# Six-wheel RC stunt tank

**Who and why**
- For children who want a radio-controlled toy that does tricks as well as drives.
- A low-priced, mass-market product. Cost matters a great deal.

**What it is**
- A toy tank on six omni wheels, with two swing arms that carry the front wheels, plus lights, sound and a water-mist effect.

**Goals**
- All six wheels drive. The tank spins on the spot and drifts sideways through its stunts.
- The arms fold back beside the body, and swing down to raise its front. They move together.
- A pose holds with the power off.
- A child can force an arm at any time without breaking anything.

**Targets**
- Volume: 100,000 a year.
- Size with the arms level: within 240 x 180 x 100 mm.
- Mass: 550 g at most.
- Speed on a hard floor: at least 1 m/s.
- Front raised by at least 35 mm at full mass. Full arm travel, unloaded, in 2 s or less.
- Clearance under the body: at least 7 mm.
- Play time: 0.35 h a charge, at 3.7 V and about 5 W.
- Water: at least 6 ml a fill.
- A 20 N push down on the gun's muzzle does no damage.

**Must work with**
- A separate 2.4 GHz handheld transmitter, at 10 m.
- A rechargeable cell that is charged outside the toy.

**Environment and safety**
- Indoor floors and low carpet.
- Spilled or overfilled water stays away from the electronics.
- The battery is reached only with a tool, and opening its compartment leaves no loose small part.
- Toy standards EN 71 and EN 62115.

**Open**
- Processes, suppliers and construction.

**Design reasoning**

## What 550 g asks of wheels and arms

The tank weighs at most 5.4 N. The worst case for the arms is all of that weight over the middle axle, with the arms level. With 105 mm from middle to rear axle and 53.2 mm arms, the front wheels then push with 5.4 x 105 / 158.2 = 3.6 N, which takes 3.6 x 0.0532 = 0.19 N m at the pivots.

A 20 N push on the muzzle can put (20 + 5.4) / 2 = 13 N on one middle wheel.

The wheels are 50 mm across. A front wheel folded back must fit between the middle and rear wheels. It clears the middle one by 53.2 - 50 = 3.2 mm and the rear one by 105 - 53.2 - 50 = 1.8 mm.

## Choices that shape the layout

| Question | Chosen | Rejected | Why it loses |
|---|---|---|---|
| Driving the front wheels | gears through the arm | a motor in each arm | the motor is 15 mm thick; hull panel and wheel leave 13.2 mm, and wires would cross the pivot |
| Drive motors | one behind the other | back to back | two 27 mm lengths push the 17.4 mm gearboxes out through the hull's sides |
| Moving the arms | one motor for both | one each | a fourth motor and bridge buy separate poses, which nobody asks for |
| Forced arms | a clutch for each | solid gears | 20 N at the wheel puts 1,064 / 9.1 = 117 N on a tooth, about 126 MPa; acetal bears about 65 |
| Wheel rim | two rows of four rollers | one row | one row touches over only 41 of every 90 degrees |
| Mist | vibrating perforated disc | heater | boiling off 6 ml takes over 13 kJ; the cell holds 8 kJ |

## Six driven wheels from two motors

Each side has a 130-size motor, 13,000 rpm free and 4 mN m at stall. Stages of 9:35, 12:32 and 12:32 give 27.7:1, so the wheels run free at 470 rpm, or 1.23 m/s. With 77% efficiency assumed, stall gives 4 x 27.7 x 0.77 = 85 mN m a side. That is 3.4 N at the rim, more than half the tank's weight.

Seven gears of equal diameter at 17.5 mm pitch join the rear and middle axles. Five at 13.3 mm carry the turn through the arm. Both counts are odd, so all three wheels of a side turn the same way.

Shafts are 3 mm steel in greased moulded bores. Each outer bearing reaches into its wheel and ends 8 mm from the wheel's middle, which keeps the overhang short without ball bearings.

## Arms that lift, hold and give way

The third motor lies over the battery. A worm on 24 teeth, then 10:30, 10:24 and 10:26, give 449:1. With assumed efficiencies of 0.86 for the gears and 0.41 for the worm, stall gives 0.63 N m. Free speed is 29 rpm, so the 255 degrees of travel take 1.5 s.

The worm's lead angle is 4.9 degrees. It holds while friction stays above about 0.08, and I expect a little over 0.1 from greased acetal on nylon.

One drum holds a sprung ratchet dog at each end. Each arm slips at about 0.125 N m, so both together give 0.25 N m against the 0.19 needed. Dry, I expect 0.2 N m an arm, still well below what the teeth bear. The ratchets have as many teeth as their pinions, so running both arms to their stops puts them back in step.

## A rim made of rollers

The second row is turned by 45 degrees and fills each gap in the first to within 4 degrees at either end. Each roller is a soft tread on a hard spool, turning on a 1.5 mm pin trapped between two carriers. Three carriers and eight screws make a wheel.

The rollers lie square to the axle. The tank drifts sideways but can't be steered sideways.

Two small rollers guard the body: one at the nose, foremost when the arms are folded, and one on the turret, its highest point.

## Water above a circuit board

The tank sits in the turret, its floor 36 mm above the mist chamber's axis at the tail, so gravity feeds it. Membrane vents on both let air through. The filler neck ends flush with the turret's cover and is cemented in, so overflow runs off outside. Inside, a 3 mm rim guards the wire way and two 6 mm drains empty beside the pedestal.

Tank, hose and chamber all belong to the upper body. They can be leak-tested in view and stay joined when the hull is opened.

## The gun as a lever

The push acts 59.5 mm ahead of the pedestal's edge, where the turret's overhang ends: 20 x 59.5 = 1,190 N mm. The gun's lower half is one piece with the turret's base. The upper half has two tails, 7.6 x 1.7 mm, cemented to ribs on that base. If the tails alone held the moment against the floor, 3.6 mm below, they would pull with 331 N, or 13 MPa. The base itself I estimate at about 21 MPa at the turret's front, against 40 for ABS; its stress at the pedestal's edge, and the pull on the front pedestal screws, have still to be worked out.

## Power and leads

A protected 14500 cell holds 3.7 x 0.6 = 2.2 Wh. At most, two stalled motors, mist, sound and lamps draw 4.7 A, within the 6 A switch and 9 A plugs. Whether the cell and its protection circuit bear that isn't shown; their ratings must be asked of the supplier. A 3 A resettable fuse and a current cut-out on each motor end a long stall.

The three motors share a plug type. Disc, speaker, headlamps and turret lamps have a smaller type, each with its own number of ways, so none can be fitted where it does harm. No wire enters an arm.

## Pieces and processes

At 100,000 a year moulds pay for themselves, so screw posts, bearings and locating lips are moulded in.

| Pieces | Material | Process | What it asks of the shape |
|---|---|---|---|
| Hull, turret, gun, arms, gearbox shells, wheel carriers, trims, water parts | ABS | injection moulding | walls near 1.5 mm, about 1 degree of draft |
| Light band and gun strips | clear PC | injection moulding | polished faces |
| Rollers | PP core, TPE tread | overmoulding | grooves that run along the draw |
| Most gears, worm, drum, helper rollers | acetal | injection moulding | gates sunk in hollows where a face must run clear |
| Worm wheel, clutch dogs | PA6, as they run on acetal | injection moulding | teeth that draw straight from the mould |
| Shafts | C10C steel | headed from wire, knurled or grooved, plated | one main diameter |
| Springs | spring steel, stainless 304 | coiling | closed ends |
| Plug, disc seal and cushion | silicone | compression moulding | undercuts low enough to strip |
| Boards | FR4 | etched, reflowed | flat outlines |

Motors, cell, disc, speaker, lamps, plugs, pins and screws are bought.

## Building and opening it

The hull parts at axle height, so the finished drive, wheels and all, drops in from above. Its sleeves are clamped in split collars. The upper body goes on with six screws, then the nozzle with two. To service it, take off the nozzle and the six screws; loops in the turret and mist leads let the body lift before their plugs are pulled. The battery door has one captive screw.

## Check against the brief

| Target | Verdict |
|---|---|
| Size | met: 210.3 x 159.9 x 87.3 mm |
| Mass | not shown: 435 g on estimate, perhaps 500 g if the wheels come out heavy, which is too near 550 g for a guess; the pieces' masses must be summed from the model |
| Speed | 1.23 m/s free; to be tested under load |
| Front raised 35 mm | the arm's travel of 75 degrees down allows 42 mm at the middle axle; lifting the full mass to be tested |
| Arm travel in 2 s | 1.5 s free; to be tested |
| Pose held, arms forced | to be tested, greased and dry |
| Clearance | met: 8 mm, under the switch's lever |
| Play time, power | about 1.4 A is 5.2 W and 0.43 h; to be tested |
| Battery access | met: one captive screw; the cell unplugs for charging |
| Six driven wheels, spin, drift | all six are geared; spin and drift to be tested |
| Water | met: about 27 x 25 x 10.5 mm inside, or 7 ml, against 6 ml |
| Muzzle push | to be tested once the base's sum is done; a lasting load there is the weak case, and may call for a thicker turret floor |
| Radio reach, low carpet, spills, toy standards | to be tested |
| Volume and cost | moulded for 100,000 a year; not costed |

Three weak spots stay open: 1.8 mm between folded and rear wheels, about 0.4 mm between the middle axle's gear and the arm pinion with all end play taken up, and unsealed bearings that will collect carpet fibre. Before release the two gaps need a tolerance sum, and the bearings a seal or guard.

design.py (build123d, millimetres) builds the pieces and their assembly, and ends with product, the parts list, where each made piece names the folder of its shop programs. Its other words: bodies: what moves as one, the first standing still; joins: how the copies of a body hold; joints: a tree, each at 0 in the pose drawn; stops: copies that meet at the end of a range; couples: gears, screws, belts and cables; rolls: how it runs on the floor; cables: drawn only; order: each copy with the way it comes from, and how far; show: about six seconds of the product at work; along: threaded on before the wire is fixed; yearly: how many are made in a year; spec: the ratings, loads, sizes and flows of such a product; drives: what moves each axis. Part 1 of 4:

FILE: design.py
"""Six-wheel radio-controlled stunt tank with omni wheels, swing arms, lights, sound and mist."""
from functools import cache
from math import acos, atan2, cos, degrees, hypot, pi, radians, sin, sqrt, tan

from build123d import *


# x runs from the nose to the tail, with 0 at the middle axle; side -1 is the tank's left.
# An outline is a list of corners (u, v, radius); one that is symmetric lists its half.
SIDES = (-1, 1)
WALL, DRAFT, CORE_DRAFT, PLAY = 1.5, 1.0, 0.6, 0.2

# Axes
AXLE_Z, WHEELBASE, ARM_LENGTH, WHEEL_Y = 25, 105, 53.2, 66.5
ARM_DOWN, ARM_UP = 75, 180
WHEEL_TURNS = {("front", -1): 62, ("middle", -1): 92, ("rear", -1): 81, ("front", 1): 76, ("middle", 1): 32, ("rear", 1): 102}

# Self-tapping screws 2 x 5, 2 x 6 and 2 x 8, steel pins and shafts; a grip is the bore that a knurl bites into
PILOT, SCREW_HOLE, HEAD_ROOM, BOSS, POST = 1.55, 2.3, 4.4, 4.4, 7
PIN, PIN_GRIP, PIN_SEAT, PIN_RUN = 2, 1.98, 2.05, 2.15
SHAFT, SHAFT_GRIP, SHAFT_RUN, SHAFT_POINT = 3, 2.97, 3.15, 0.3
TIP, TIP_GRIP, TIP_CONE = 2.6, 2.57, 0.6  # a shaft's wheel end is thinner, so that the gears pass over its knurl

# Omni wheel, about its middle plane
WHEEL_R, ROW_Z, ROLLER_AT = 25, 7.25, 18.8
TREAD_HALF, COLLAR_HALF, COLLAR_D = 8.8, 10.2, (8.8, 7.8)
GROOVES, GROOVE_WIDE, GROOVE_FLOOR, TREAD_BAND = 12, 1.2, 4.9, 1.6
SPOOL_D, ROLLER_PIN, ROLLER_PIN_LONG, GATE_FLAT = 5.6, 1.5, 25, 0.4
HEAD_FROM, HEAD_R, HEAD_HIGH, WEB_HALF, WHEEL_SCREW_R = 10.45, 24.5, 4.3, 12.1, 19.2
HUB_D, HUB_RING, HUB_HOLE, HUB_HIGH, SPOKE_WIDE = 15.4, 9.6, 6, 3.6, 4.4
HUB_TUBE, HUB_ENDS, HUB_GRIP, SPIGOT_D, SPIGOT_HIGH, WHEEL_SCREW_SEAT = 7, (-7.5, 5.2), (-3.5, 4), 3.8, 1.3, 2.3
RELIEF_AT, RELIEF_D, RELIEF_DEEP = 15.8, 2.2, 0.6

# Swing arm; its faces are measured from the tank's middle plane
ARM_Y, ARM_SPLIT, ARM_WALL = (43.3, 52.1), 49.3, 1.4
ARM_ROOT_R, ARM_TIP_R, ARM_KNEE = 12, 9.4, -26
ARM_GEAR_Y, ARM_PIN_Y = (46.2, 49.4), 44.3
ARM_SCREWS, ARM_SCREW_SEAT = [(-6.65, 8.4), (-19.95, -8.4)], 50.3
TIP_SCREWS, TIP_SCREW_SEAT, SPINE_X, SPINE_HALF, SPINE_Y = [(-46.55, side * 7) for side in SIDES], 51.3, -40, 4.7, 53.5
JOURNAL_D, JOURNAL_KEY, LUG_HALF, LUG_Y = 13, (9.6, 7.2, 1.5), 14, 39.2
BEARING_D, BEARING_Y = 6.3, WHEEL_Y + HUB_ENDS[0] - 0.5  # each axle's outer bearing reaches into its wheel

# Hull
FLOOR_Z, LEDGE_Z, FRAME_Z, LEDGE_IN = 10, 31.3, 33.5, 2.1
NOSE_X, TAIL_X, HULL_HALF = -25.5, 127.5, 39.2
HULL = [(NOSE_X, 24, 2), (-11.5, HULL_HALF, 2), (115, HULL_HALF, 2), (TAIL_X, 26, 2)]
KEEL = [(-40, 40, 0), (-40, 25, 0), (-14.5, FLOOR_Z, 8), (116, FLOOR_Z, 8), (140, 25, 0), (140, 40, 0)]
FLANK_PANEL, FLANK_RIB, FLANK_PROUD, FLANK_PANEL_Z = (13, 62.5), (91.5, 93.5), 0.7, 29.8
VENT_X, VENT_WIDE, VENT_Z, VENT_FIELD = (31.5, 36.8, 42.1, 47.4), 2.8, (13.4, 20.6), (28, 60.5, 23.8)
SLEEVE_R, REAR_BOSS_R, COLLAR_R, COLLAR_Y, REAR_BOSS_Y = 8.3, 10.4, 12.1, 42.8, 52.5
FRAME_HOLE = [(-18.8, 21, 2), (-8.5, 32.5, 2), (113, 32.5, 2), (120.8, 24, 2)]
HULL_SCREWS, HULL_SCREW_SEAT = [(x, s * y) for x, y in ((17.5, 31.3), (52, 31.3), (120.3, 22)) for s in SIDES], 29.5
LAMP_ALONG, LAMP_Z = 0.47, 26.6
NOSE_ROLLER, TURRET_ROLLER, HELPER_R, HELPER_WIDE, CHEEK_Y, CHEEK_R = (-30.2, 20.4), (94.6, 81.3), 6, 6, (3.3, 7), 4.3
NOSE_NOTCH_Z = 16.8
SILL_CUT, SILL_CUT_HALF = 1, 4
NOZZLE_D, NOZZLE_MOUTH, NOZZLE_LONG, NOZZLE_SCREW_Y = 15.5, 10, 4.6, 12

# Battery bay, door, speaker and switch in the floor
BAY_X, BAY_HALF, BAY_ROOF, BAY_WALL = (15.4, 69.6), 10, 26.6, 1.2
DOOR_X, DOOR_HALF, DOOR_SLIDE, DOOR_SCREW_X, TONGUE_Y, TONGUE_WIDE = (8, 70.7), 10.9, 2.6, 12.2, 8.5, 3
DOOR_SCREW_LONG, DOOR_SCREW_NECK, DOOR_CLIP, INSERT_D, INSERT_Z = 8, (1.5, 5.2), (1.5, 4, 0.4), 3, (15, 18)  # captive M2 screw, its DIN 6799 clip and its brass insert
CELL_D, CELL_LONG, CELL_Y = 14.5, 52, -2.5  # protected 14500 cell, 50 to 53 long
CELL_PAD, CELL_PAD_X = (26, 8, 1), 35
LEAD_WINDOW, LEAD_TIE_AT, SUPPLY_WIRE = 4.6, (BAY_X[1] + BAY_WALL + 0.5, 8.2, 17.5), 1.4
SPEAKER_X, SPEAKER_D, SPEAKER_Z = 89, 20, (12.3, 16)
SWITCH_X, SWITCH_SCREW_Y, SWITCH_TRAVEL, SWITCH_BODY, SWITCH_TAG_Y, SWITCH_TAG_Z = 105, 9.5, 3, (6.6, 12.7, 6.4), 4.7, 8.7
BOARD_X, BOARD_HALF, BOARD_Z, BOARD_THICK, BOARD_CORNER, BOARD_SCREW_X = (40, 87), 17, 45.9, 1.2, 1, (52, 66)
SOCKETS = {"arm motor": (0, -10.5), "headlamps": (0, -2.5), "turret lamps": (0, 5.3), "speaker": (0, 12.5),
           "right motor": (1, -13.4), "mist disc": (1, -6.4), "left motor": (1, 13.4)}  # the board's end, and y
# The motors have JST PH plugs. Each other load has a Molex PicoBlade with its own count of ways, too wide for every socket where it would do or take harm
WAYS = {"mist disc": 2, "turret lamps": 3, "speaker": 4, "headlamps": 5}
WAY_PITCH, SMALL_SOCKET_HIGH, SMALL_PLUG_PROUD = 1.25, 3.5, 1.1
SUPPLY_Y, AERIAL_AT = 6.6, (56.5, 15.6)

# Upper hull
SKIRT_Z, DECK_Z, SHOULDER_Z, FENDER_Z, FENDER_PITCH = 38.3, 47, 42.3, 44.8, 8.4
SKIRT = [(-21.5, 21.5, 3), (-8.5, 36, 8), (109, 36, 3), (122.5, 23.5, 3)]
FENDER = [SKIRT[:2] + [(34.3, SKIRT[1][1], 0)], [(-19.1, 20.6, 3), (-8.3, 31.2, 8), (31, 31.5, 0)], [(-16, 19, 3), (-8, 22.6, 8), (28.3, 26.8, 0)]]  # foot, shoulder, ridge
DECK_FOOT, DECK = [(44, SKIRT[1][1], 0)] + SKIRT[2:], [(44, 29, 0), (95.6, 29, 3), (109.1, 21.1, 3)]
WAIST_X, WAIST_HALF = (22, 48), (32, 26)
CANOPY = [(-9, 42), (-2, 46.4), (6, 50.8), (14, 53.5), (23, 54.6), (32, 54.4)]
CANOPY_HALF, CANOPY_END, CANOPY_LEAN = 21, 29.6, 11
VISOR_X, BORDER, BORDER_WIDE, PLINTH_Z = (-12.8, -4), [(-14, 20.6, 2), (27.4, 25.4, 0)], 0.8, 36.4
SHROUD_HALF, SHROUD_Y, SHROUD_Z = 7.6, 41.8, 42.4
BADGE_X, BADGE_TOP_X, BADGE_FOOT, BADGE_TOP = (35.3, 68.5), (44.8, 59), (37.2, 41), (28.4, 54.2)
FIN_X, FIN_TOP_X, FIN_FOOT, FIN_TOP, FIN_RAKE = (62, 91), (56, 85), (35.4, 41.3), (30.7, 50.8), -5.4
FIN_RIBS = ((68.5, 79), (81.5, 85), (86.8, 90))
LOUVRES, LOUVRE_PITCH, LOUVRE_RUN = 7, 4.2, (3.4, 14.4)
TRIM_D, TRIM_TAB, SIDE_TRIM_X, SIDE_TRIM_LONG = 3, (3, 1.4), (22, 83.4), 26
FRONT_TRIM_ENDS, REAR_TRIM_ENDS = (8.7, 19.5), (15.3, 14.2)  # where it starts across the end, and its run along the corner
PEDESTAL_X, PEDESTAL_HALF = (30, 107), 20
PEDESTAL_SCREWS = [(x, s * 15) for x in (34.5, 102.5) for s in SIDES]

# Turret and barrel
TURRET_Z, BAND_Z, TURRET_SKIRT_Z, ROOF_Z, ROOF_STEP = 56.5, (60, 62.7), 64.3, 74.1, 0.5
TURRET = [(19.8, 27.5, 10), (96, 34, 4), (108.5, 22, 4)]
ROOF = [(26.6, 20.7, 5), (88, 26.3, 3), (95, 18.2, 3)]
SHELF_X, SHELF_Z, BRACKET_SCREW_X = 94.6, 68.5, 97.6
HUMP = [(45.4, 9, 3), (48.5, 14, 4), (90.6, 14, 3), (93.4, 10.5, 1.5)]
HUMP_TOP = [(48, 7.5, 3), (50.5, 11.8, 4), (88.4, 11.8, 3), (91.2, 9.4, 1.5)]
FILLER_X, FILLER_Z, HUMP_PITCH, TETHER_X, PLUG_TAB_X, PLUG_THICK = 76.6, 80, 6, 58.8, 86.5, 1.3
RAIL_X, RAIL_HALF, RAIL_OUT, RAIL_Z = 72.8, 14.5, 4.1, (60.6, 67.3)
MUZZLE_X, BARREL_HALF, KEEL_Z, BARREL_Z, ROOT_X, ROOT_Z, ROOT_RIB = -31.5, 5.7, 55.3, 64.3, 3.5, 65.4, (3, 66)
BARREL_CHEEK = [(9.5, 6, 0), (14.5, 12.6, 1), (TURRET[0][0] - 0.3, 13.4, 0)]
STRIP_X, STRIP_Y, STRIP_Z = (-27.3, 9), (4.5, 6.4), (58.6, 61.6)
MANTLET_HALF, MANTLET_PEGS = 6.1, (31, 41)
MANTLET_TOP = [(18.5, 66), (25.4, 75.7), (43.5, 77), (45.2, 75.9)]
MANTLET_NOSE, MANTLET_NOSE_HALF = [(10.8, 66.8), (13, 68.8), (22.6, 70.2)], 4.9
TURRET_SCREWS, TURRET_SCREW_SEAT = [(x, s * y) for x, y in ((43, 17.5), (84, 21)) for s in SIDES], 64.5
BARREL_SCREW_X, BARREL_SCREW_SEAT = (-23.5, 14), 57.6
LAMP_BOARD_X, LAMP_BOARD_HALF, LAMP_BOARD_Z, LAMP_BOARD_THICK, LAMP_SCREW_X = (27, 58), 24, 62, 1, (41, 52)
FLOOR_RIBS_Y, FLOOR_RIB_WIDE, TAIL_END, TAIL_THICK = (5.4, 8.5, 11.6), 1.4, 44, 1.7
DRAINS, DRAIN_D = [(92, s * 25) for s in SIDES], 6
LAMP_FEED_X, LAMP_LINK_X, LAMP_LINK_Y = 35, (10, 29), 2.8
BARREL_BOARD_X, BARREL_BOARD_HALF, BARREL_BOARD_Z = (-21.1, 11.6), 3.9, 59.8

# Water tank and mist unit
TANK_X, TANK_HALF, TANK_Z, TANK_EARS, TANK_SCREW_SEAT, NECK_D = (62.5, 92.5), 14, (59.5, 71.3), [(57, -7), (57, 7)], 71.6, (9.6, 7)
OUTLET_X, INLET_X, NIPPLE_D, BARB_D, TUBE_D = 89, 110.8, (4.2, 2.2), 4.4, (5.5, 3.5)
VENT_D, VENT_PATCH, TANK_VENT, CHAMBER_VENT = 2, (6, 0.2), (67.5, 6), (0, 1)
CAP_X, DISC_X, DISC_D, DISC_THICK, DISC_RIM, DISC_TAG_R, SQUEEZE = 119, 118, 16, 0.6, 1, 6.4, 0.15
CUP_D, CUP_X, CHAMBER_X, WICK_D, WICK_LONG, OUTLET_TUBE_D = 21, 114.6, 107.8, 6, 5.5, 11.8

# Gearbox; faces are measured from the tank's middle plane
PLATE_Y, THRUST_Y, PIN_Y, SHAFT_Y = (13.6, 15.1), 16.4, 14.6, 13.8
COVER_Y, BULGE_Y, BULGE_X, BOX_WALL = 26.5, 31, 58.5, 1.4
GEARBOX = [(-19.5, 19.5, 4), (-9, 12.2, 5), (116.6, 12.2, 10), (116.6, 31, 8), (103, 42.3, 8), (73, 42.3, 8), (66, 38.8, 6), (-3.5, 38.8, 6), (-11, 31.7, 2), (-19.5, 31, 4)]
BOX_SCREWS, PLATE_TIES = [(10.9, 34.8), (43.75, 16.3), (96.25, 16.3)], [(-4, 34.6), (59, 33.6)]
ROW_Y, FIRST_Y, SECOND_Y, FINAL_Y, SWING_Y = (16.6, 19.8), (20.6, 22.7, 25.7), (23, 25.5, 29), (19.8, 25.9, 28.8), (20.2, 24.4, 24.8)
AXLE_TEETH_BACK = 0.5  # from each end of an axle gear's hub
MOTOR_LONG, MOTOR_D, MOTOR_FLATS, MOTOR_SHAFT = 25, 20, 15, 9.5  # 130-size motor

# Gears: module, teeth, profile shift
ROW_GEAR, ARM_GEAR = (0.7, 25, 0), (0.7, 19, 0)
MOTOR_PINION, FIRST_WHEEL, STAGE_PINION, STAGE_WHEEL = (0.5, 9, 0.4), (0.5, 35, -0.4), (0.5, 12, 0.3), (0.5, 32, -0.3)
WORM_WHEEL, SWING_PINION, SWING_WHEEL = (0.6, 24, 0), (0.5, 10, 0.35), (0.5, 30, -0.35)
CROSS_PINION, CLUTCH_WHEEL, JOURNAL_GEAR = (0.7, 10, 0.35), (0.7, 24, -0.35), (0.7, 26, -0.35)
BACKLASH, WEB_DEEP, WORM_D, WORM_LONG, WORM_WHEEL_WIDE = 0.15, 0.8, 7, 9.4, 2.5
SWING_GEAR_Y, SWING_PIN_Y, SWING_PIN_LONG = (1.5, 7.2, 10), -4.5, 18

# Arm clutches, one for each arm in a common drum; lengths are measured from the drum's middle
CLUTCH_Y, CLUTCH_HALF, CLUTCH_WEB, CLUTCH_WHEEL_WIDE = -3, 8.3, 1.4, 3.6
DOG_R, DOG_LONG, DOG_FLOOR, LUGS, LUG_R, LUG_WIDE = 5.1, 3, 1.5, 5, 5.85, 1.6
RATCHET_R, RATCHET_HIGH, RATCHET_FLANK, FLANGE_R, FLANGE_THICK, NECK_R = (3.3, 5), 0.6, 35, 6.3, 1.1, 2.75
CLIP_D, CLIP_GROOVE, CLIP_THICK, CROSS_END = 6, 2.5, 0.4, COVER_Y + 0.8  # E-clip 2.5, JIS B 2805


def centres(a, b):
    """Centre distance of two gears in mesh."""
    return a[0] * (a[1] + b[1]) / 2


def toward(at, distance, angle):
    return at[0] + distance * cos(radians(angle)), at[1] + distance * sin(radians(angle))


# Places (x, z) of the gears
ROW_PITCH, ARM_PITCH, STAGE = centres(ROW_GEAR, ROW_GEAR), centres(ARM_GEAR, ARM_GEAR), centres(STAGE_PINION, STAGE_WHEEL)
ROW_AT = [(k * ROW_PITCH, AXLE_Z) for k in range(7)]
ARM_AT = [(-k * ARM_PITCH, AXLE_Z) for k in range(5)]
GAP_ANGLE = degrees(acos(ROW_PITCH / 2 / STAGE))
FIRST_AT = ROW_AT[5]
MOTOR_AT = {-1: toward(FIRST_AT, STAGE, 180 - GAP_ANGLE), 1: toward(FIRST_AT, STAGE, GAP_ANGLE)}
SECOND_AT = {side: MOTOR_AT[-side] for side in SIDES}
FINAL_PLACE = {-1: 6, 1: 4}
IDLER_PLACES = {side: [k for k in range(1, 6) if k != FINAL_PLACE[side]] for side in SIDES}
CROSS_AT = (-centres(CROSS_PINION, JOURNAL_GEAR), AXLE_Z)
SWING_AT = toward(CROSS_AT, centres(CROSS_PINION, CLUTCH_WHEEL), -22)
WORM_WHEEL_AT = toward(SWING_AT, centres(SWING_PINION, SWING_WHEEL), 40)
WORM_Z = WORM_WHEEL_AT[1] + (WORM_WHEEL[0] * WORM_WHEEL[1] + WORM_D) / 2
WORM_X, ARM_MOTOR_X = WORM_WHEEL_AT[0] + 5.6, WORM_WHEEL_AT[0] + 8
WORM_LEAD = pi * WORM_WHEEL[0]
FIRST_SPACER, SWING_SPACER, JOURNAL_END = FIRST_Y[0] - ROW_Y[1] - 0.1, SWING_GEAR_Y[0] + WORM_WHEEL_WIDE / 2, ROW_Y[1] + PLAY
DOG_FACE = CLUTCH_HALF - RATCHET_HIGH

# Shafts: ends and knurled lengths, measured from the tank's middle plane
TIP_Y = (WHEEL_Y + HUB_GRIP[0] - 0.1, WHEEL_Y + HUB_GRIP[1])
HUB_KNURL = (TIP_Y[0] + 0.3, TIP_Y[1] - SHAFT_POINT)
SHAFTS = {"Rear shaft": ((SHAFT_Y, TIP_Y[1]), [(ROW_Y[0], FINAL_Y[2]), HUB_KNURL]),
          "Middle shaft": ((SHAFT_Y, TIP_Y[1]), [ROW_Y, ARM_GEAR_Y, HUB_KNURL]),
          "Front shaft": ((ARM_PIN_Y, TIP_Y[1]), [ARM_GEAR_Y, HUB_KNURL]),
          "Stub shaft": ((SHAFT_Y, PIN_Y + 16), [(ROW_Y[0], FINAL_Y[2])]),
          "Cross shaft": ((-CROSS_END, CROSS_END), [])}
CLIP_GROOVES = [sorted((side * SWING_Y[1], side * (SWING_Y[1] + CLIP_THICK + 0.05))) for side in SIDES]


# Features that the pieces share

def both(half):
    """The whole outline from its half at +v."""
    return half + [(u, -v, r) for u, v, r in reversed(half)]


def box(u0, u1, v0, v1, radius=0):
    return [(u0, v0, radius), (u1, v0, radius), (u1, v1, radius), (u0, v1, radius)]


def flip(corners, side):
    return [(u, side * v, r) for u, v, r in corners]


def sharp(points):
    return [(u, v, 0) for u, v in points]


def outline(corners, inset=0, plane=Plane.XY):
    """The face inside an outline with rounded corners, drawn in by inset."""
    points = [Vector(u, v) for u, v, _ in corners]
    if sum(a.cross(b).Z for a, b in zip(points, points[1:] + points[:1])) < 0:
        return outline(corners[::-1], inset, plane)
    bends = []
    for k, point in enumerate(points):
        come, go = (point - points[k - 1]).normalized(), (points[(k + 1) % len(points)] - point).normalized()
        turn = atan2(come.cross(go).Z, come.dot(go))
        tip = point + Vector(-come.Y - go.Y, come.X + go.X) * (inset / (1 + come.dot(go)))
        radius = corners[k][2] and max(corners[k][2] - (inset if turn > 0 else -inset), 0.3)
        reach = radius * tan(abs(turn) / 2)
        bends.append((tip - come * reach, radius and tip + (go - come).normalized() * (hypot(radius, reach) - radius), tip + go * reach))
    edges = []
    for (start, middle, end), following in zip(bends, bends[1:] + bends[:1]):
        edges += [Edge.make_three_point_arc(start, middle, end)] if corners[bends.index((start, middle, end))][2] else []
        edges.append(Edge.make_line(end, following[0]))
    return plane * Face(Wire(edges))


def tiers(rows, mode=Mode.ADD, plane=Plane.XY):
    """Lofts straight through rows of (outline, height, inset)."""
    loft([outline(corners, inset, plane.offset(z)) for corners, z, inset in rows], ruled=True, mode=mode)


def lean(z0, z1, draft=DRAFT):
    return abs(z1 - z0) * tan(radians(draft))


def pad(corners, z0, z1, draft=DRAFT, inset=0, mode=Mode.ADD, plane=Plane.XY):
    """Extrudes an outline from z0 to z1; it narrows toward z1 by the draft."""
    if draft:
        tiers([(corners, z0, inset), (corners, z1, inset + lean(z0, z1, draft))], mode, plane)
    else:
        extrude(outline(corners, inset, plane.offset(z0)), z1 - z0, dir=plane.z_dir, mode=mode)


def pocket(corners, z0, z1, draft=DRAFT, inset=0, plane=Plane.XY):
    pad(corners, z0, z1, draft, inset, Mode.SUBTRACT, plane)


def across(profile, y0, y1, inset=0, mode=Mode.ADD):
    """Extrudes a side profile (x, z) from y0 to y1."""
    pad(profile, -y0, -y1, 0, inset, mode, Plane.XZ)


def bosses(places, d, z0, z1, draft=CORE_DRAFT, mode=Mode.ADD, plane=Plane.XY):
    """Round bosses of diameter d at z0, which narrow toward z1 by the draft."""
    way, high, foot = plane.z_dir * (1 if z1 > z0 else -1), abs(z1 - z0), (Align.CENTER, Align.CENTER, Align.MIN)
    with Locations(*[Plane(plane.from_local_coords((u, v, z0)), plane.x_dir, way) for u, v in places]):
        if draft:
            Cone(d / 2, d / 2 - lean(z0, z1, draft), high, align=foot, mode=mode)
        else:
            Cylinder(d / 2, high, align=foot, mode=mode)


def holes(places, d, z0, z1, draft=0, plane=Plane.XY):
    bosses(places, d, z0, z1, draft, Mode.SUBTRACT, plane)


def pilots(places, mouth, floor, plane=Plane.XY):
    """Cored holes for self-tapping screws."""
    holes(places, PILOT + 0.05, mouth, floor, CORE_DRAFT, plane)


def seats(places, d, floor, mouth):
    """Cored holes of diameter d at the floor, which widen toward the mouth."""
    holes(places, d, floor, mouth, -CORE_DRAFT)


def mouths(places, d, z, way, size=0.3, plane=Plane.XY):
    """Lead-in chamfers of holes that open at z and run on along way (1 or -1)."""
    holes(places, d + 2 * size, z, z + way * (size + 0.05), 45, plane)


def turned(profile, mode=Mode.ADD):
    """Revolves a profile (r, z, radius) about the z axis."""
    revolve(outline(profile, 0, Plane.XZ), Axis.Z, mode=mode)


def pitched(x, z, angle):
    """A plane through (x, 0, z) that rises toward the tail."""
    return Plane(Pos(x, 0, z) * Rot(0, -angle, 0))


def ring_of(count, radius, start=0):
    return [toward((0, 0), radius, start + 360 * k / count) for k in range(count)]


CENTRE = [(0, 0)]


# Omni wheel

def make_roller_core():
    """A spool whose flanges are the white collars."""
    bore, spool = ROLLER_PIN / 2 + 0.1, SPOOL_D / 2
    with BuildPart() as core:
        turned([(bore, 0, 0)] + both([(bore + lean(0, COLLAR_HALF, CORE_DRAFT), COLLAR_HALF, 0), (COLLAR_D[1] / 2, COLLAR_HALF, 0.4), (COLLAR_D[0] / 2, TREAD_HALF, 0), (spool, TREAD_HALF, 0)]))
        # A flat on one collar sinks the gate's stub clear of the carrier
        pocket(box(-5, 5, 2.1, 5), COLLAR_HALF, COLLAR_HALF - GATE_FLAT, 10)
    return core.part


def make_roller_tread():
    """The barrel's crown follows the wheel's circle."""
    end = sqrt(WHEEL_R ** 2 - TREAD_HALF ** 2) - ROLLER_AT
    with BuildPart() as tread:
        with BuildSketch(Plane.XZ):
            with BuildLine():
                ThreePointArc((end, -TREAD_HALF), (WHEEL_R - ROLLER_AT, 0), (end, TREAD_HALF))
                Polyline((end, TREAD_HALF), (SPOOL_D / 2, TREAD_HALF), (SPOOL_D / 2, -TREAD_HALF), (end, -TREAD_HALF))
            make_face()
        revolve(axis=Axis.Z)
        with BuildPart(mode=Mode.PRIVATE) as groove:
            for way in SIDES:
                pad(box(GROOVE_FLOOR, 8, -GROOVE_WIDE / 2, GROOVE_WIDE / 2), way * TREAD_HALF, way * TREAD_BAND / 2)
        with PolarLocations(0, GROOVES, 180 / GROOVES):
            add(groove.part, mode=Mode.SUBTRACT)
    return tread.part


WHEEL_SCREWS, GATE_RELIEFS = ring_of(4, WHEEL_SCREW_R, 45), ring_of(4, RELIEF_AT, 45)
HEAD_PLAN = [(HEAD_FROM, 30, 0), (HEAD_FROM, WEB_HALF - 0.6, 0), (WEB_HALF - 0.6, HEAD_FROM, 0), (30, HEAD_FROM, 0), (30, 30, 0)]


@cache
def carrier_heads():
    """The four elbows between the rollers of half a row, on the row's middle plane."""
    with BuildPart() as head:
        turned([(12, 0, 0), (HEAD_R, 0, 0), (HEAD_R - 0.1, HEAD_HIGH, 3.6), (16.5, HEAD_HIGH, 2), (12, 2.8, 0)])
        pad(HEAD_PLAN, 0, HEAD_HIGH + 1, mode=Mode.INTERSECT)
        holes([toward((0, 0), HEAD_R + 0.9, 45 + side * 6.5) for side in SIDES], 2.9, 0, HEAD_HIGH, -2)
    with BuildPart() as heads:
        with PolarLocations(0, 4):
            add(head.part)
    return heads.part


def pin_seats(plane=Plane.XY):
    """Half of the seats of a row's four pins"""
    with Locations(plane), PolarLocations(ROLLER_AT, 4):
        Cylinder(ROLLER_PIN / 2 + 0.03, ROLLER_PIN_LONG + 0.4, rotation=(90, 0, 0), mode=Mode.SUBTRACT)


def screw_ends(plane=Plane.XY):
    """The half row that takes the screws' tips: its spigots locate the other half"""
    bosses(WHEEL_SCREWS, SPIGOT_D, 0, -SPIGOT_HIGH, 3, plane=plane)
    pilots(WHEEL_SCREWS, -SPIGOT_HIGH, 3.3, plane)
    pin_seats(plane)


def screw_heads(plane=Plane.XY):
    """The half row that the screws' heads sink into."""
    holes(WHEEL_SCREWS, SPIGOT_D + 0.2, 0, SPIGOT_HIGH, 3, plane)
    holes(WHEEL_SCREWS, SCREW_HOLE, 0, HEAD_HIGH, plane=plane)
    holes(WHEEL_SCREWS, 4.1, WHEEL_SCREW_SEAT, HEAD_HIGH + 1, plane=plane)
    pin_seats(plane)


def carrier_plate():
    add(carrier_heads())
    pad(box(-WEB_HALF, WEB_HALF, -WEB_HALF, WEB_HALF, 0.8), 0, WALL, 3)


def make_outer_carrier():
    with BuildPart() as carrier:
        carrier_plate()
        for turn in (45, -45):
            pad(box(-17, 17, -SPOKE_WIDE / 2, SPOKE_WIDE / 2), 0, HUB_HIGH - 0.3, 8, plane=Plane.XY.rotated((0, 0, turn)))
        bosses(CENTRE, HUB_D, 0, HUB_HIGH, 5)
        turned([(HUB_RING / 2 + 0.2, HUB_HIGH - 1.2, 0), (HUB_D / 2 - 1.6, HUB_HIGH - 1.2, 0), (HUB_D / 2 - 1.3, HUB_HIGH + 1, 0), (HUB_RING / 2 - 0.1, HUB_HIGH + 1, 0)], Mode.SUBTRACT)
        for turn in range(0, 360, 90):
            pocket(box(8.6, 14.5, -0.7, 0.7, 0.5), HUB_HIGH + 1, HUB_HIGH - 1, 5, plane=Plane.XY.rotated((0, 0, turn + 45)))
        bosses([toward(toward((0, 0), 10, turn), step, turn + 90) for turn in range(0, 360, 90) for step in (-2.4, 0, 2.4)], 1.5, WALL, WALL + 0.6, 10)
        holes(CENTRE, HUB_HOLE, 0, HUB_HIGH, -1)
        # Room for the middle carrier's gate stub, whichever way round the halves are joined
        holes(GATE_RELIEFS, RELIEF_D, 0, RELIEF_DEEP, 5)
        screw_ends()
    return carrier.part


def make_inner_carrier():
    with BuildPart() as carrier:
        carrier_plate()
        bosses(CENTRE, HUB_TUBE + 3.4, 0, HUB_HIGH, 5)
        holes(CENTRE, HUB_TUBE + 0.1, 0, HUB_HIGH, -1)
        screw_heads()
    return carrier.part


OUTER_ROW = Plane((0, 0, ROW_Z), (1, 0, 0), (0, 0, -1))
INNER_ROW = Plane((0, 0, -ROW_Z), (1, 1, 0), (0, 0, 1))


def make_middle_carrier():
    """Half of each row, back to back on a floor with the hub"""
    square = box(-WEB_HALF, WEB_HALF, -WEB_HALF, WEB_HALF, 0.8)
    with BuildPart() as carrier:
        for row in (OUTER_ROW, INNER_ROW):
            pad(square, ROW_Z + 0.2, 0, 0.6, plane=row)
            add(row * carrier_heads())
        for row in (OUTER_ROW, INNER_ROW):
            pocket([(u, v, 2) for u, v, _ in square], 0, ROW_Z - WALL / 2, inset=1.3, plane=row)
        for end in HUB_ENDS:
            bosses(CENTRE, HUB_TUBE, 0, end)
        # The bore is blind: its vented floor stops the press on the shaft's end
        holes(CENTRE, TIP_GRIP, *HUB_GRIP)
        holes(CENTRE, 1.4, HUB_GRIP[1], HUB_ENDS[1])
        seats(CENTRE, SHAFT + 0.02, HUB_GRIP[0], HUB_ENDS[0])
        mouths(CENTRE, TIP_GRIP, HUB_GRIP[0], 1, 0.2)
        mouths(CENTRE, SHAFT + 0.1, HUB_ENDS[0], 1, 0.4)
        screw_heads(OUTER_ROW)
        screw_ends(INNER_ROW)
    return carrier.part


# Gears: each lies on its own z axis, at the height of its lane, with a tooth on +x

@cache
def teeth(gear, thinner=0):
    """The section of a 20 degree involute spur gear."""
    module, count, shift = gear
    pitch, angle = module * count / 2, radians(20)
    base, root, tip = pitch * cos(angle), pitch - module * (1.25 - shift), pitch + module * (1 + shift - 0.15 * (shift > 0))
    thick = module * (pi / 2 + 2 * shift * tan(angle) - BACKLASH / 2) - thinner

    def flank(radius, turn, hand):
        pressure = acos(min(base / radius, 1))
        half = thick / 2 / pitch + tan(angle) - angle - tan(pressure) + pressure
        return Vector(toward((0, 0), radius, turn + hand * degrees(half)))

    low, step, edges = max(base, root), 360 / count, []
    radii = (root, (low + tip) / 2, tip) if low - root < 0.15 else (root, low, (low + tip) / 2, tip)
    for turn in (k * step for k in range(count)):
        up, down = [flank(r, turn, -1) for r in radii], [flank(r, turn, 1) for r in radii[::-1]]
        edges += [Edge.make_line(*up[:2])] * (len(radii) > 3) + [Edge.make_three_point_arc(*up[-3:]), Edge.make_line(up[-1], down[0])]
        edges += [Edge.make_three_point_arc(*down[:3])] + [Edge.make_line(*down[2:]) for _ in radii[3:]] + [Edge.make_line(down[-1], flank(root, turn + step, -1))]
    return Face(Wire(edges))


def rim(gear, z0, z1, thinner=0):
    extrude(Pos(0, 0, z0) * teeth(gear, thinner), z1 - z0, dir=(0, 0, 1))


def web(gear, z, way, deep=WEB_DEEP, hub=2.6):
    """Cores one face of a gear between its hub and its rim."""
    out = gear[0] * (gear[1] / 2 - 1.25 + gear[2]) - 1.2
    turned(sharp([(hub, z), (hub + 0.2, z + way * deep), (out - 0.2, z + way * deep), (out, z)]), Mode.SUBTRACT)


def bore(d, z0, z1):
    holes(CENTRE, d, z0, z1)
    mouths(CENTRE, d, z0, 1, 0.2)
    mouths(CENTRE, d, z1, -1, 0.2)


def plain_gear(gear, lane, d):
    with BuildPart() as wheel:
        rim(gear, *lane)
        web(gear, lane[0], 1)
        web(gear, lane[1], -1)
        bore(d, *lane)
    return wheel.part


def compound_gear(large, small, lanes, spacer=0):
    """A spacer on the large wheel's face keeps it out of the next lane."""
    with BuildPart() as wheel:
        rim(large, *lanes[:2])
        rim(small, *lanes[1:])
        web(large, lanes[0], 1)
        if spacer:
            bosses(CENTRE, 5, lanes[0], lanes[0] - spacer)
        bore(PIN_RUN, lanes[0] - spacer, lanes[2])
    return wheel.part


def make_axle_gear():
    """It goes on either way round; the teeth are narrower than the hub, so that end play can't bring them into the cross pinion's."""
    with BuildPart() as wheel:
        rim(ROW_GEAR, ROW_Y[0] + AXLE_TEETH_BACK, ROW_Y[1] - AXLE_TEETH_BACK)
        bosses(CENTRE, 6, *ROW_Y)
        web(ROW_GEAR, ROW_Y[0], 1)
        web(ROW_GEAR, ROW_Y[1], -1)
        bore(SHAFT_GRIP, *ROW_Y)
    return wheel.part


def make_hull_idler():
    return plain_gear(ROW_GEAR, ROW_Y, PIN_RUN)


def make_arm_gear():
    return plain_gear(ARM_GEAR, ARM_GEAR_Y, SHAFT_GRIP)


def make_arm_idler():
    return plain_gear(ARM_GEAR, ARM_GEAR_Y, PIN_RUN)


def make_first_gear():
    return compound_gear(FIRST_WHEEL, STAGE_PINION, FIRST_Y, spacer=FIRST_SPACER)


def make_second_gear():
    """Its inboard face rides on the first gear's wheel."""
    return compound_gear(STAGE_WHEEL, STAGE_PINION, SECOND_Y)


def make_worm_wheel():
    """Straight teeth, thinned for the worm's lead; nylon, as the worm is acetal."""
    half, step, end = WORM_WHEEL_WIDE / 2, SWING_GEAR_Y[1] - 0.3, SWING_GEAR_Y[2]
    with BuildPart() as wheel:
        rim(WORM_WHEEL, -half, half, 0.12)
        bosses(CENTRE, 6.4, half, step)
        rim(SWING_PINION, step, end)
        web(WORM_WHEEL, -half, 1)
        bore(PIN_RUN, -half, end)
    return wheel.part


def make_swing_gear():
    """Its wheel runs outboard of the clutch drum, and its spacer passes the worm wheel."""
    start, step, end = SWING_GEAR_Y
    with BuildPart() as wheel:
        rim(SWING_WHEEL, step, end)
        rim(CROSS_PINION, start, step)
        bosses(CENTRE, 4, start, start - SWING_SPACER)
        web(SWING_WHEEL, end, -1)
        bore(PIN_RUN, start - SWING_SPACER, end)
        seats(CENTRE, PIN_RUN, start + 1, start - SWING_SPACER)
    return wheel.part


def make_motor_pinion():
    with BuildPart() as pinion:
        rim(MOTOR_PINION, FIRST_Y[0] - 0.1, PLATE_Y[0] + MOTOR_SHAFT)
        bore(PIN_GRIP, FIRST_Y[0] - 0.1, PLATE_Y[0] + MOTOR_SHAFT)
    return pinion.part


def make_final_gear():
    with BuildPart() as wheel:
        rim(STAGE_WHEEL, *FINAL_Y[1:])
        bosses(CENTRE, 4.7, FINAL_Y[1], FINAL_Y[0])
        web(STAGE_WHEEL, FINAL_Y[2], -1)
        bore(SHAFT_GRIP, FINAL_Y[0], FINAL_Y[2])
    return wheel.part


def journal_key(grow=0):
    """It goes in two ways, and the gear's even count of teeth makes both the same."""
    long, wide, radius = JOURNAL_KEY
    return box(-long / 2 - grow, long / 2 + grow, -wide / 2 - grow, wide / 2 + grow, radius + grow)


def make_journal_gear():
    """It is pressed up to the journal's shoulder; its hub runs behind the gearbox's cover."""
    start, step, end = SWING_Y
    with BuildPart() as wheel:
        rim(JOURNAL_GEAR, start, step - PLAY)
        bosses(CENTRE, 15.6, step - PLAY, end, 10)
        pocket(journal_key(-0.05), start, end, 0)
        pocket(journal_key(0.3), end, end - 0.4, 45)
        holes([(u * 1.7, v * 5.5) for u in SIDES for v in SIDES], 1.8, end, start + WALL, 2)
    return wheel.part


# The spring presses each dog's ratchet into its pinion's. The dog slides in the drum and carries no gear teeth, so a forced arm lifts it and clicks on.
# A ratchet has as many teeth as the pinion: the arms come level in every click, and a run to their stops puts them in step.
# 11 N on greased 35 degree flanks at a radius of 4.15 let go at 48 N mm, which is 0.125 N m at each arm; dry they let go at 0.2 N m.

def ratchet(z, way, half_step=False):
    count, run = CROSS_PINION[1], RATCHET_HIGH / tan(radians(RATCHET_FLANK))
    for k in range(count):
        spoke = Plane((0, 0, z), (*toward((0, 0), 1, 360 * (k + half_step / 2) / count), 0))
        loft([outline(sharp([(-half, 0), (half, 0), (half - run, way * RATCHET_HIGH), (run - half, way * RATCHET_HIGH)]), 0, Plane(spoke.origin + spoke.x_dir * r, spoke.y_dir, spoke.x_dir))
              for r, half in ((r, r * tan(pi / count / 2) + run / 2 - 0.02) for r in RATCHET_R)], ruled=True)


def lugs(z0, z1, play=0, mode=Mode.ADD):
    for k in range(LUGS):
        pad(box(DOG_R - 1, LUG_R + play, -LUG_WIDE / 2 - play, LUG_WIDE / 2 + play, 0.4), z0, z1, mode=mode, plane=Plane.XY.rotated((0, 0, 360 * k / LUGS)))


def make_clutch_wheel():
    """A drum that runs on the cross shaft, with a grooved room for a dog and its spring at each end."""
    end, teeth_from = CLUTCH_HALF - PLAY, CLUTCH_HALF - PLAY - CLUTCH_WHEEL_WIDE
    with BuildPart() as wheel:
        rim(CLUTCH_WHEEL, teeth_from, end)
        bosses(CENTRE, 14.5, teeth_from, -end, DRAFT)
        for way in SIDES:
            holes(CENTRE, 2 * (DOG_R + PLAY), way * end, way * CLUTCH_WEB / 2, DRAFT)
            lugs(way * end, way * CLUTCH_WEB / 2, PLAY, Mode.SUBTRACT)
            bosses(CENTRE, 5, way * CLUTCH_WEB / 2, way * (DOG_FACE - DOG_FLOOR - 1), DRAFT)
        bore(SHAFT_RUN, DOG_FLOOR + 1 - DOG_FACE, DOG_FACE - DOG_FLOOR - 1)
    return wheel.part


def make_clutch_dog():
    """Nylon, as the drum and the pinions are acetal."""
    back = DOG_FACE - DOG_LONG
    with BuildPart() as dog:
        bosses(CENTRE, 2 * DOG_R, DOG_FACE, back, DRAFT)
        lugs(DOG_FACE, back)
        ratchet(DOG_FACE, 1, half_step=True)
        holes(CENTRE, CLUTCH_SPRING["outer"] + 0.6, back, DOG_FACE - DOG_FLOOR, 2)
        bore(SHAFT_RUN + 0.05, DOG_FACE - DOG_FLOOR, DOG_FACE)
    return dog.part


def pinion_face(side):
    return CLUTCH_HALF + side * CLUTCH_Y


def cross_pinion(side):
    """Pinion and ratchet are one moulding, loose on the cross shaft; the neck between them passes the axle gear."""
    face = pinion_face(side)
    with BuildPart() as pinion:
        turned(sharp([(0, face), (FLANGE_R, face), (FLANGE_R, face + FLANGE_THICK), (NECK_R + 0.4, face + FLANGE_THICK + 0.4), (NECK_R, face + FLANGE_THICK + 0.8), (NECK_R, SWING_Y[0]), (0, SWING_Y[0])]))
        rim(CROSS_PINION, *SWING_Y[:2])
        ratchet(face, -1)
        bore(SHAFT_RUN, face, SWING_Y[1])
        seats(CENTRE, SHAFT_RUN, (face + SWING_Y[1]) / 2, face)
    return pinion.part


def make_short_cross_pinion():
    return cross_pinion(-1)


def make_long_cross_pinion():
    return cross_pinion(1)


def make_worm():
    """Single start, right-handed; its lead angle of 4.9 degrees locks it."""
    module, pitch = WORM_WHEEL[0], WORM_D / 2
    root, tip = pitch - 1.25 * module, pitch + module
    half = lambda r: WORM_LEAD / 4 + 0.03 + (r - pitch) * tan(radians(20))
    gap = outline(sharp([(root, -half(root)), (tip + 0.15, -half(tip + 0.15)), (tip + 0.15, half(tip + 0.15)), (root, half(root))]), 0, Plane.XZ)
    groove = Solid.sweep(gap, Wire([Edge.make_helix(WORM_LEAD, WORM_LEAD, pitch)]), is_frenet=True)
    with BuildPart() as worm:
        bosses(CENTRE, 2 * tip, 0, WORM_LONG, 0)
        for k in range(-1, 6):
            add(Rot(0, 0, 20) * Pos(0, 0, (k + 20 / 360) * WORM_LEAD) * groove, mode=Mode.SUBTRACT)
        bore(PIN_GRIP, 0, WORM_LONG)
    return worm.part


def shaft_profile(name):
    """The corners (r, z) of a shaft with pointed ends."""
    (z0, z1), knurls = SHAFTS[name]
    r, point = SHAFT / 2, SHAFT_POINT
    step, end = ([(r, TIP_Y[0] - TIP_CONE), (TIP / 2, TIP_Y[0])], TIP / 2) if HUB_KNURL in knurls else ([], r)
    return [(0, z0), (r - point, z0), (r, z0 + point), *step, (end, z1 - point), (end - point, z1), (0, z1)]


def steel_shaft(name, grooves=()):
    """Headed from wire. The knurls that SHAFTS lists stand about 0.06 proud and are drawn plain"""
    with BuildPart() as shaft:
        turned(sharp(shaft_profile(name)))
        for z0, z1 in grooves:
            turned(box(CLIP_GROOVE / 2, SHAFT, z0, z1), Mode.SUBTRACT)
    return shaft.part


def make_rear_shaft():
    return steel_shaft("Rear shaft")


def make_middle_shaft():
    return steel_shaft("Middle shaft")


def make_front_shaft():
    return steel_shaft("Front shaft")


def make_stub_shaft():
    return steel_shaft("Stub shaft")


def make_cross_shaft():
    return steel_shaft("Cross shaft", CLIP_GROOVES)


# Gearbox shells, drawn in (x, z) with their depth on the piece's z axis

ARM_MOTOR_WALLS = ((ARM_MOTOR_X - 1.6, ARM_MOTOR_X - 0.1), (ARM_MOTOR_X + MOTOR_LONG + 0.1, ARM_MOTOR_X + MOTOR_LONG + 1.6))


def motor_section(at, play=0):
    """The can of a 130 motor, with its flats upright."""
    with BuildSketch() as section:
        with Locations(at):
            Circle(MOTOR_D / 2 + play)
            Rectangle(MOTOR_FLATS + 2 * play, 2 * MOTOR_D, mode=Mode.INTERSECT)
    return section.face()


def gear_pins(side):
    """The places of the short and of the long pins."""
    places = [ROW_AT[k] for k in IDLER_PLACES[side]]
    return [at for at in places if at[0] < BULGE_X], [at for at in places if at[0] > BULGE_X] + [SECOND_AT[side]]

def gearbox_plate(side):
    inner, outer = PLATE_Y
    (x0, motor_z), (x1, _) = MOTOR_AT[-1], MOTOR_AT[1]
    front, rear = ARM_MOTOR_WALLS
    pins, shafts = sum(gear_pins(side), []), [ROW_AT[k] for k in sorted({0, 6, FINAL_PLACE[side]})]
    thrust, pin_end = (SWING_GEAR_Y[2], SWING_PIN_Y + SWING_PIN_LONG) if side > 0 else (WORM_WHEEL_WIDE / 2, -SWING_PIN_Y)
    with BuildPart() as plate:
        pad(GEARBOX, outer, inner)
        # The back of the arm motor's cradle stays under the head of the pedestal's screw
        pad(box(front[0] - 1, rear[1], 30, WORM_Z + 5, 1), outer, inner)
        pad(box(rear[0] - 1, rear[1] + 1, 30, WORM_Z + 7, 1), outer, inner)
        bosses(PLATE_TIES, POST + 0.4, outer, inner)
        # Collars that hold both drive motors, the own by its face and the other by its tail
        pad(box(x0 - 9, x1 + 9, motor_z - 11.5, motor_z + 11.5, 6), outer, inner - 5)
        for at in MOTOR_AT.values():
            loft([Pos(0, 0, inner - 5) * motor_section(at, 0.15), Pos(0, 0, inner) * motor_section(at, 0.08)], ruled=True, mode=Mode.SUBTRACT)
        pocket(box(MOTOR_AT[-side][0] - 4.6, MOTOR_AT[-side][0] + 4.6, motor_z + 5, motor_z + 13), inner - 5, inner)
        for span in ((x0 - 10, x0 - MOTOR_FLATS / 2 + 0.8), (WHEELBASE - 2.5, WHEELBASE + 3)):
            pocket(box(*span, motor_z - 13, BAY_ROOF + WALL + 0.5), inner - 5, inner)
        holes([MOTOR_AT[side]], 6.1, inner, outer)
        holes([((x0 + x1) / 2, motor_z + way * 9) for way in SIDES], 2.6, inner - 5, inner, 2)
        # Half of the arm motor's cradle
        pad(box(*front, WORM_Z - 4.4, WORM_Z + 4.4), inner, 0, 0.5)
        pad(box(*rear, WORM_Z - 9, WORM_Z + 6.4), inner, 0, 0.5)
        pad(box(front[1] + 3, rear[0] - 9, WORM_Z - 9, WORM_Z - MOTOR_FLATS / 2), inner, 4, 0.5)
        holes([(WORM_Z, 0)], 6.1, front[0] - 1, front[1] + 1, plane=Plane((0, 0, 0), (0, 1, 0), (1, 0, 0)))
        holes([(WORM_Z, 0)], 10.1, rear[0] - 1, rear[1] + 1, plane=Plane((0, 0, 0), (0, 1, 0), (1, 0, 0)))
        # Seats of the arm gears' pins
        bosses([WORM_WHEEL_AT, SWING_AT], 4.2, inner, thrust + PLAY)
        seats([WORM_WHEEL_AT, SWING_AT], PIN, pin_end + PLAY, 0)
        mouths([WORM_WHEEL_AT, SWING_AT], PIN_SEAT, thrust + PLAY, 1)
        # Ties to the other plate: the left ones take the screws' heads and the right ones' tips
        if side < 0:
            bosses(PLATE_TIES, POST, inner, 0)
            holes(PLATE_TIES, HEAD_ROOM + 0.2, outer, 2.5, 0.5)
            holes(PLATE_TIES, SCREW_HOLE, 0, 2.5)
            holes(PLATE_TIES, BOSS + 0.1, 0, 1, 3)
        else:
            bosses(PLATE_TIES, BOSS + 0.15, inner, -1)
            pilots(PLATE_TIES, -1, 4.4)
            holes(PLATE_TIES, 2.2, outer, 5.6, 0.5)
        # Outer face: thrust bosses, screw posts and lips that locate the cover. The shafts' bores go through, so that an anvil backs each press
        bosses(pins, BOSS, outer, THRUST_Y, 3)
        bosses(shafts, 5.4, outer, THRUST_Y, 3)
        holes(pins, PIN_SEAT, PIN_Y - 0.1, THRUST_Y)
        holes(shafts, SHAFT_RUN, inner, THRUST_Y)
        holes([CROSS_AT], 9.6, inner, outer)
        mouths(pins, PIN_SEAT, THRUST_Y, -1)
        mouths(shafts, SHAFT_RUN, THRUST_Y, -1)
        for at in BOX_SCREWS:
            top = (BULGE_Y if at[0] > BULGE_X else COVER_Y) - WALL
            bosses([at], BOSS, outer, top)
            pilots([at], top, top - 7)
        for x, z in ((8.75, 13.7), (26.25, 13.7), (26.25, 36.1), (43.75, 36.1), (61.25, 13.7), (78.75, 13.7)):
            pad(box(x - 2.5, x + 2.5, z, z + 1.2), outer, outer + 1.5, 5)
        if side > 0:
            mirror(about=Plane.XY, mode=Mode.REPLACE)
    return plate.part


def make_left_gearbox_plate():
    return gearbox_plate(-1)


def make_right_gearbox_plate():
    return gearbox_plate(1)


def gearbox_body(w):
    """The cover's outside (w = 0) or its room (w = 1)."""
    with BuildPart() as body:
        tiers([(GEARBOX, PLATE_Y[1], w * BOX_WALL), (GEARBOX, BULGE_Y - 1.6 - w * 0.6, w * BOX_WALL + 0.16), (GEARBOX, BULGE_Y - w * WALL, 1.7 + w * 0.6)])
        pocket(box(-40, BULGE_X + w * WALL, 0, 60), BULGE_Y + 1, COVER_Y - w * WALL, 2)
        bosses([ROW_AT[6]], 2 * (REAR_BOSS_R + 0.1 - w * WALL), BULGE_Y - 3, REAR_BOSS_Y - 2.5 - w * WALL, 0.5)
        bosses([ROW_AT[6]], 2 * (REAR_BOSS_R - 0.1 - w * WALL), REAR_BOSS_Y - 2.5 - w * WALL, REAR_BOSS_Y - w * WALL, 40)
    return body.part


def gearbox_cover(side):
    short, long = gear_pins(side)
    roof, stub = BULGE_Y - WALL, [ROW_AT[4]] * (side > 0)
    thrust = {FIRST_AT: FIRST_Y[2], SECOND_AT[side]: SECOND_Y[2]}
    with BuildPart() as cover:
        add(gearbox_body(0))
        add(gearbox_body(1), mode=Mode.SUBTRACT)
        # Sleeve for the arm's journal; its end is cut back to a stop for the arm's lug
        bosses([ROW_AT[0]], 2 * SLEEVE_R + 0.2, COVER_Y, COLLAR_Y, 0.5)
        swept = [toward(ROW_AT[0], 14, angle) for angle in (180 - ARM_UP - LUG_HALF, 45, 100, 160, 215, 180 + ARM_DOWN + LUG_HALF)]
        pocket(sharp([ROW_AT[0]] + swept), LUG_Y - PLAY, COLLAR_Y, 0)
        holes([ROW_AT[0]], JOURNAL_D + 0.25, COLLAR_Y, COVER_Y - WALL, 0.5)
        # Ribs that stand against the hull's collars
        pad(box(-0.7, 0.7, AXLE_Z - SLEEVE_R - 2, AXLE_Z - SLEEVE_R + 0.6), COVER_Y, HULL_HALF - 1.9, 0.5)
        pad(box(WHEELBASE - 0.7, WHEELBASE + 0.7, AXLE_Z - REAR_BOSS_R - 1.8, AXLE_Z - REAR_BOSS_R + 0.6), BULGE_Y - 1.8, HULL_HALF - 1.9, 0.5)
        # Rear shaft: a bearing beyond the boss's end, and a tube that keeps the gears in place
        tube_end = (FINAL_Y[2] if side < 0 else ROW_Y[1]) + PLAY
        bosses([ROW_AT[6]], 6.8, REAR_BOSS_Y - WALL, tube_end, 0.5)
        bosses([ROW_AT[6]], BEARING_D, REAR_BOSS_Y, BEARING_Y)
        holes([ROW_AT[6]], 4, tube_end, BEARING_Y - 3, 0.55)
        holes([ROW_AT[6]], SHAFT_RUN, tube_end, BEARING_Y)
        bosses(short, BOSS, COVER_Y - WALL, ROW_Y[1] + PLAY)
        seats(short, PIN, PIN_Y + 10.2, ROW_Y[1])
        mouths(short, PIN_SEAT, ROW_Y[1] + PLAY, 1)
        for at in long:
            end = thrust.get(at, ROW_Y[1]) + PLAY
            bosses([at], 4.2, roof, end)
            bosses([at], BOSS, BULGE_Y, BULGE_Y + 0.8, 10)
            seats([at], PIN, PIN_Y + 16.2, end)
            mouths([at], PIN_SEAT, end, 1)
        for at in stub:
            bosses([at], 5.4, roof, FINAL_Y[2] + PLAY, 3)
            bosses([at], 5.6, BULGE_Y, BULGE_Y + 0.8, 10)
            holes([at], SHAFT_RUN, FINAL_Y[2], PIN_Y + 16.2)
        bosses([CROSS_AT], 5.6, COVER_Y, CROSS_END, 10)
        holes([CROSS_AT], SHAFT_RUN, COVER_Y - WALL, CROSS_END)
        mouths([CROSS_AT], SHAFT_RUN, COVER_Y - WALL, 1)
        holes(BOX_SCREWS, SCREW_HOLE, COVER_Y - WALL, BULGE_Y)
        if side > 0:
            mirror(about=Plane.XY, mode=Mode.REPLACE)
    return cover.part


def make_left_gearbox_cover():
    return gearbox_cover(-1)


def make_right_gearbox_cover():
    return gearbox_cover(1)


# Swing arm, about its pivot; one pair of halves serves both sides

ARM_AXES = [(x, 0) for x, _ in ARM_AT]
ARM_PLAN = both([(-ARM_LENGTH - ARM_TIP_R, ARM_TIP_R - 0.7, 8), (ARM_KNEE, ARM_ROOT_R, 6), (ARM_ROOT_R, ARM_ROOT_R, ARM_ROOT_R - 0.3)])


def make_arm_housing():
    floor = ARM_Y[0] + ARM_WALL
    with BuildPart() as arm:
        tiers([(ARM_PLAN, ARM_SPLIT, 0), (ARM_PLAN, ARM_Y[0] + 0.7, 0.1), (ARM_PLAN, ARM_Y[0], 0.8)])
        pocket(ARM_PLAN, ARM_SPLIT, floor, inset=ARM_WALL - 0.1)
        bosses(ARM_AXES[1:], 3.6, ARM_Y[0], ARM_Y[0] - 0.3, 30)
        # Hollow journal with a key and a shoulder for its gear and a lug for the stops
        bosses(CENTRE, JOURNAL_D, ARM_Y[0], SWING_Y[2], 0.5)
        pad(journal_key(), SWING_Y[2], JOURNAL_END + 0.4, 0.55)
        pad(journal_key(), JOURNAL_END + 0.4, JOURNAL_END, 45, 0.1)
        pad(sharp([toward((0, 0), r, 180 + hand * LUG_HALF) for r, hand in ((6, -1), (8.2, -1), (8.2, 1), (6, 1))]), ARM_Y[0], LUG_Y, 0)
        # The floor is thicker round the journal, where the arm's bending goes in
        bosses(CENTRE, 2 * ARM_ROOT_R - ARM_WALL, floor, floor + 1, 3)
        holes(CENTRE, JOURNAL_D - 2 * WALL, floor + 1, COVER_Y, 0.5)
        seats(CENTRE, SHAFT_RUN, COVER_Y, JOURNAL_END)
        mouths(CENTRE, SHAFT_RUN + 0.1, JOURNAL_END, 1)
        # Gear seats and screw bosses; the front shaft's floor has its mark behind it, where the anvil bears
        bosses(ARM_AXES[1:], 5.2, floor, ARM_GEAR_Y[0] - PLAY, 3)
        holes(ARM_AXES[1:4], PIN_SEAT, ARM_PIN_Y - 0.1, ARM_GEAR_Y[0])
        holes(ARM_AXES[4:], SHAFT_RUN, ARM_PIN_Y - 0.1, ARM_GEAR_Y[0])
        mouths(ARM_AXES[1:4], PIN_SEAT, ARM_GEAR_Y[0] - PLAY, -1)
        bosses(ARM_SCREWS, 5.2, floor, ARM_SPLIT)
        bosses(TIP_SCREWS, 4.2, floor, ARM_SPLIT)
        pilots(ARM_SCREWS + TIP_SCREWS, ARM_SPLIT, floor)
    return arm.part


def make_arm_cover():
    roof = ARM_Y[1] - ARM_WALL
    with BuildPart() as cover:
        tiers([(ARM_PLAN, ARM_SPLIT, 0), (ARM_PLAN, ARM_Y[1] - 0.7, 0.05), (ARM_PLAN, ARM_Y[1], 0.75)])
        pocket(ARM_PLAN, ARM_SPLIT, roof, inset=ARM_WALL - 0.1)
        # The wheels hide both bearings, and the spine that ties the front one to its two screws
        bosses(ARM_AXES[4:], 14.6, ARM_Y[1], SPINE_Y, 20)
        pad(box(-ARM_LENGTH, SPINE_X, -SPINE_HALF, SPINE_HALF, 2), ARM_Y[1], SPINE_Y, 20)
        bosses(ARM_AXES[::4], BEARING_D, ARM_Y[1], BEARING_Y)
        # Gear seats, locating lips and sunk screw seats
        bosses(ARM_AXES, 5.2, roof, ARM_GEAR_Y[1] + PLAY, 3)
        holes(ARM_AXES[1:4], PIN_SEAT, ARM_GEAR_Y[1], ARM_PIN_Y + 7.1)
        seats(ARM_AXES[::4], SHAFT_RUN, BEARING_Y, ARM_GEAR_Y[1])
        mouths(ARM_AXES[1:4], PIN_SEAT, ARM_GEAR_Y[1] + PLAY, 1)
        mouths(ARM_AXES[::4], SHAFT_RUN, ARM_GEAR_Y[1] + PLAY, 1)
        for lip in (box(8.6, 10.3, -2.5, 2.5), box(-35, -32, 8, 9.7), box(-35, -32, -9.7, -8), box(-8.5, -4.8, -10.55, -8.8), box(-21.8, -18.1, 8.8, 10.55)):
            pad(lip, roof, ARM_SPLIT - 1.2, 3)
        bosses(ARM_SCREWS, 6.2, roof, ARM_SPLIT)
        bosses(TIP_SCREWS, 5.8, roof, ARM_GEAR_Y[1] + 0.5, 3)
        bosses(TIP_SCREWS, 4.2, roof, ARM_SPLIT)
        holes(ARM_SCREWS + TIP_SCREWS, SCREW_HOLE, ARM_SPLIT, ARM_Y[1])
        holes(ARM_SCREWS, 4.1, ARM_SCREW_SEAT, ARM_Y[1])
        holes(TIP_SCREWS, 4.1, TIP_SCREW_SEAT, ARM_Y[1])
    return cover.part


# Hull, drawn in place

def side_face(side):
    """The plane (x, z) whose depth runs out through one side of the hull."""
    return Plane((0, 0, 0), (1, 0, 0), (0, side, 0))


def along_y(x, radius, side, y0, y1, mode=Mode.ADD):
    """A cylinder on an axle's line."""
    bosses([(x, -side * AXLE_Z)], 2 * radius, y0, y1, 0, mode, side_face(side))


AXLE_SEATS = ((0, SLEEVE_R + 0.05), (WHEELBASE, REAR_BOSS_R + 0.1))


def half_collars(y0, way):
    """Half of the four collars that clamp the gearbox's sleeves, above (1) or below (-1) the seam."""
    with BuildPart() as collars:
        for side in SIDES:
            for x, _ in AXLE_SEATS:
                along_y(x, COLLAR_R, side, y0 - 1, COLLAR_Y + 1)
        pad(box(-20, 130, -COLLAR_Y, COLLAR_Y), AXLE_Z, AXLE_Z + way * 13, mode=Mode.INTERSECT)
        pocket(box(-20, 130, -y0, y0), AXLE_Z, AXLE_Z + way * 13, -DRAFT)
    return collars.part


def axle_seats():
    for side in SIDES:
        for x, radius in AXLE_SEATS:
            along_y(x, radius, side, 30, COLLAR_Y + 1, Mode.SUBTRACT)


def flank_relief(panel_z, rib_z):
    """The raised panel and rib on each flank, from the seam to their heights."""
    for side in SIDES:
        for (x0, x1), bevel, z in ((FLANK_PANEL, 2, panel_z), (FLANK_RIB, 0.4, rib_z)):
            y = HULL_HALF + FLANK_PROUD
            pad(flip(sharp([(x0 - bevel, y - 1.6), (x0 + bevel / 2, y), (x1 - bevel / 2, y), (x1 + bevel, y - 1.6)]), side), AXLE_Z, z)


def lamp_plane(side):
    """On the outside of the nose's corner, looking out."""
    (x0, y0, _), (x1, y1, _) = HULL[:2]
    return Plane((x0 + (x1 - x0) * LAMP_ALONG, side * (y0 + (y1 - y0) * LAMP_ALONG), LAMP_Z), (x1 - x0, side * (y1 - y0), 0), (y0 - y1, side * (x1 - x0), 0))


def nozzle_holes():
    holes([(0, AXLE_Z)], NOZZLE_MOUTH + 0.2, TAIL_X - 3, TAIL_X + 1, plane=Plane.YZ)
    holes([(side * NOZZLE_SCREW_Y, AXLE_Z) for side in SIDES], SCREW_HOLE, TAIL_X - 3, TAIL_X + 1, plane=Plane.YZ)


def tub(w):
    """The lower hull's outside (w = 0) or its room (w = 1)."""
    with BuildPart() as body:
        pad(both(HULL), AXLE_Z, FLOOR_Z - 1, inset=w * WALL)
        across(KEEL, -50, 50, w * WALL, Mode.INTERSECT)
    return body.part
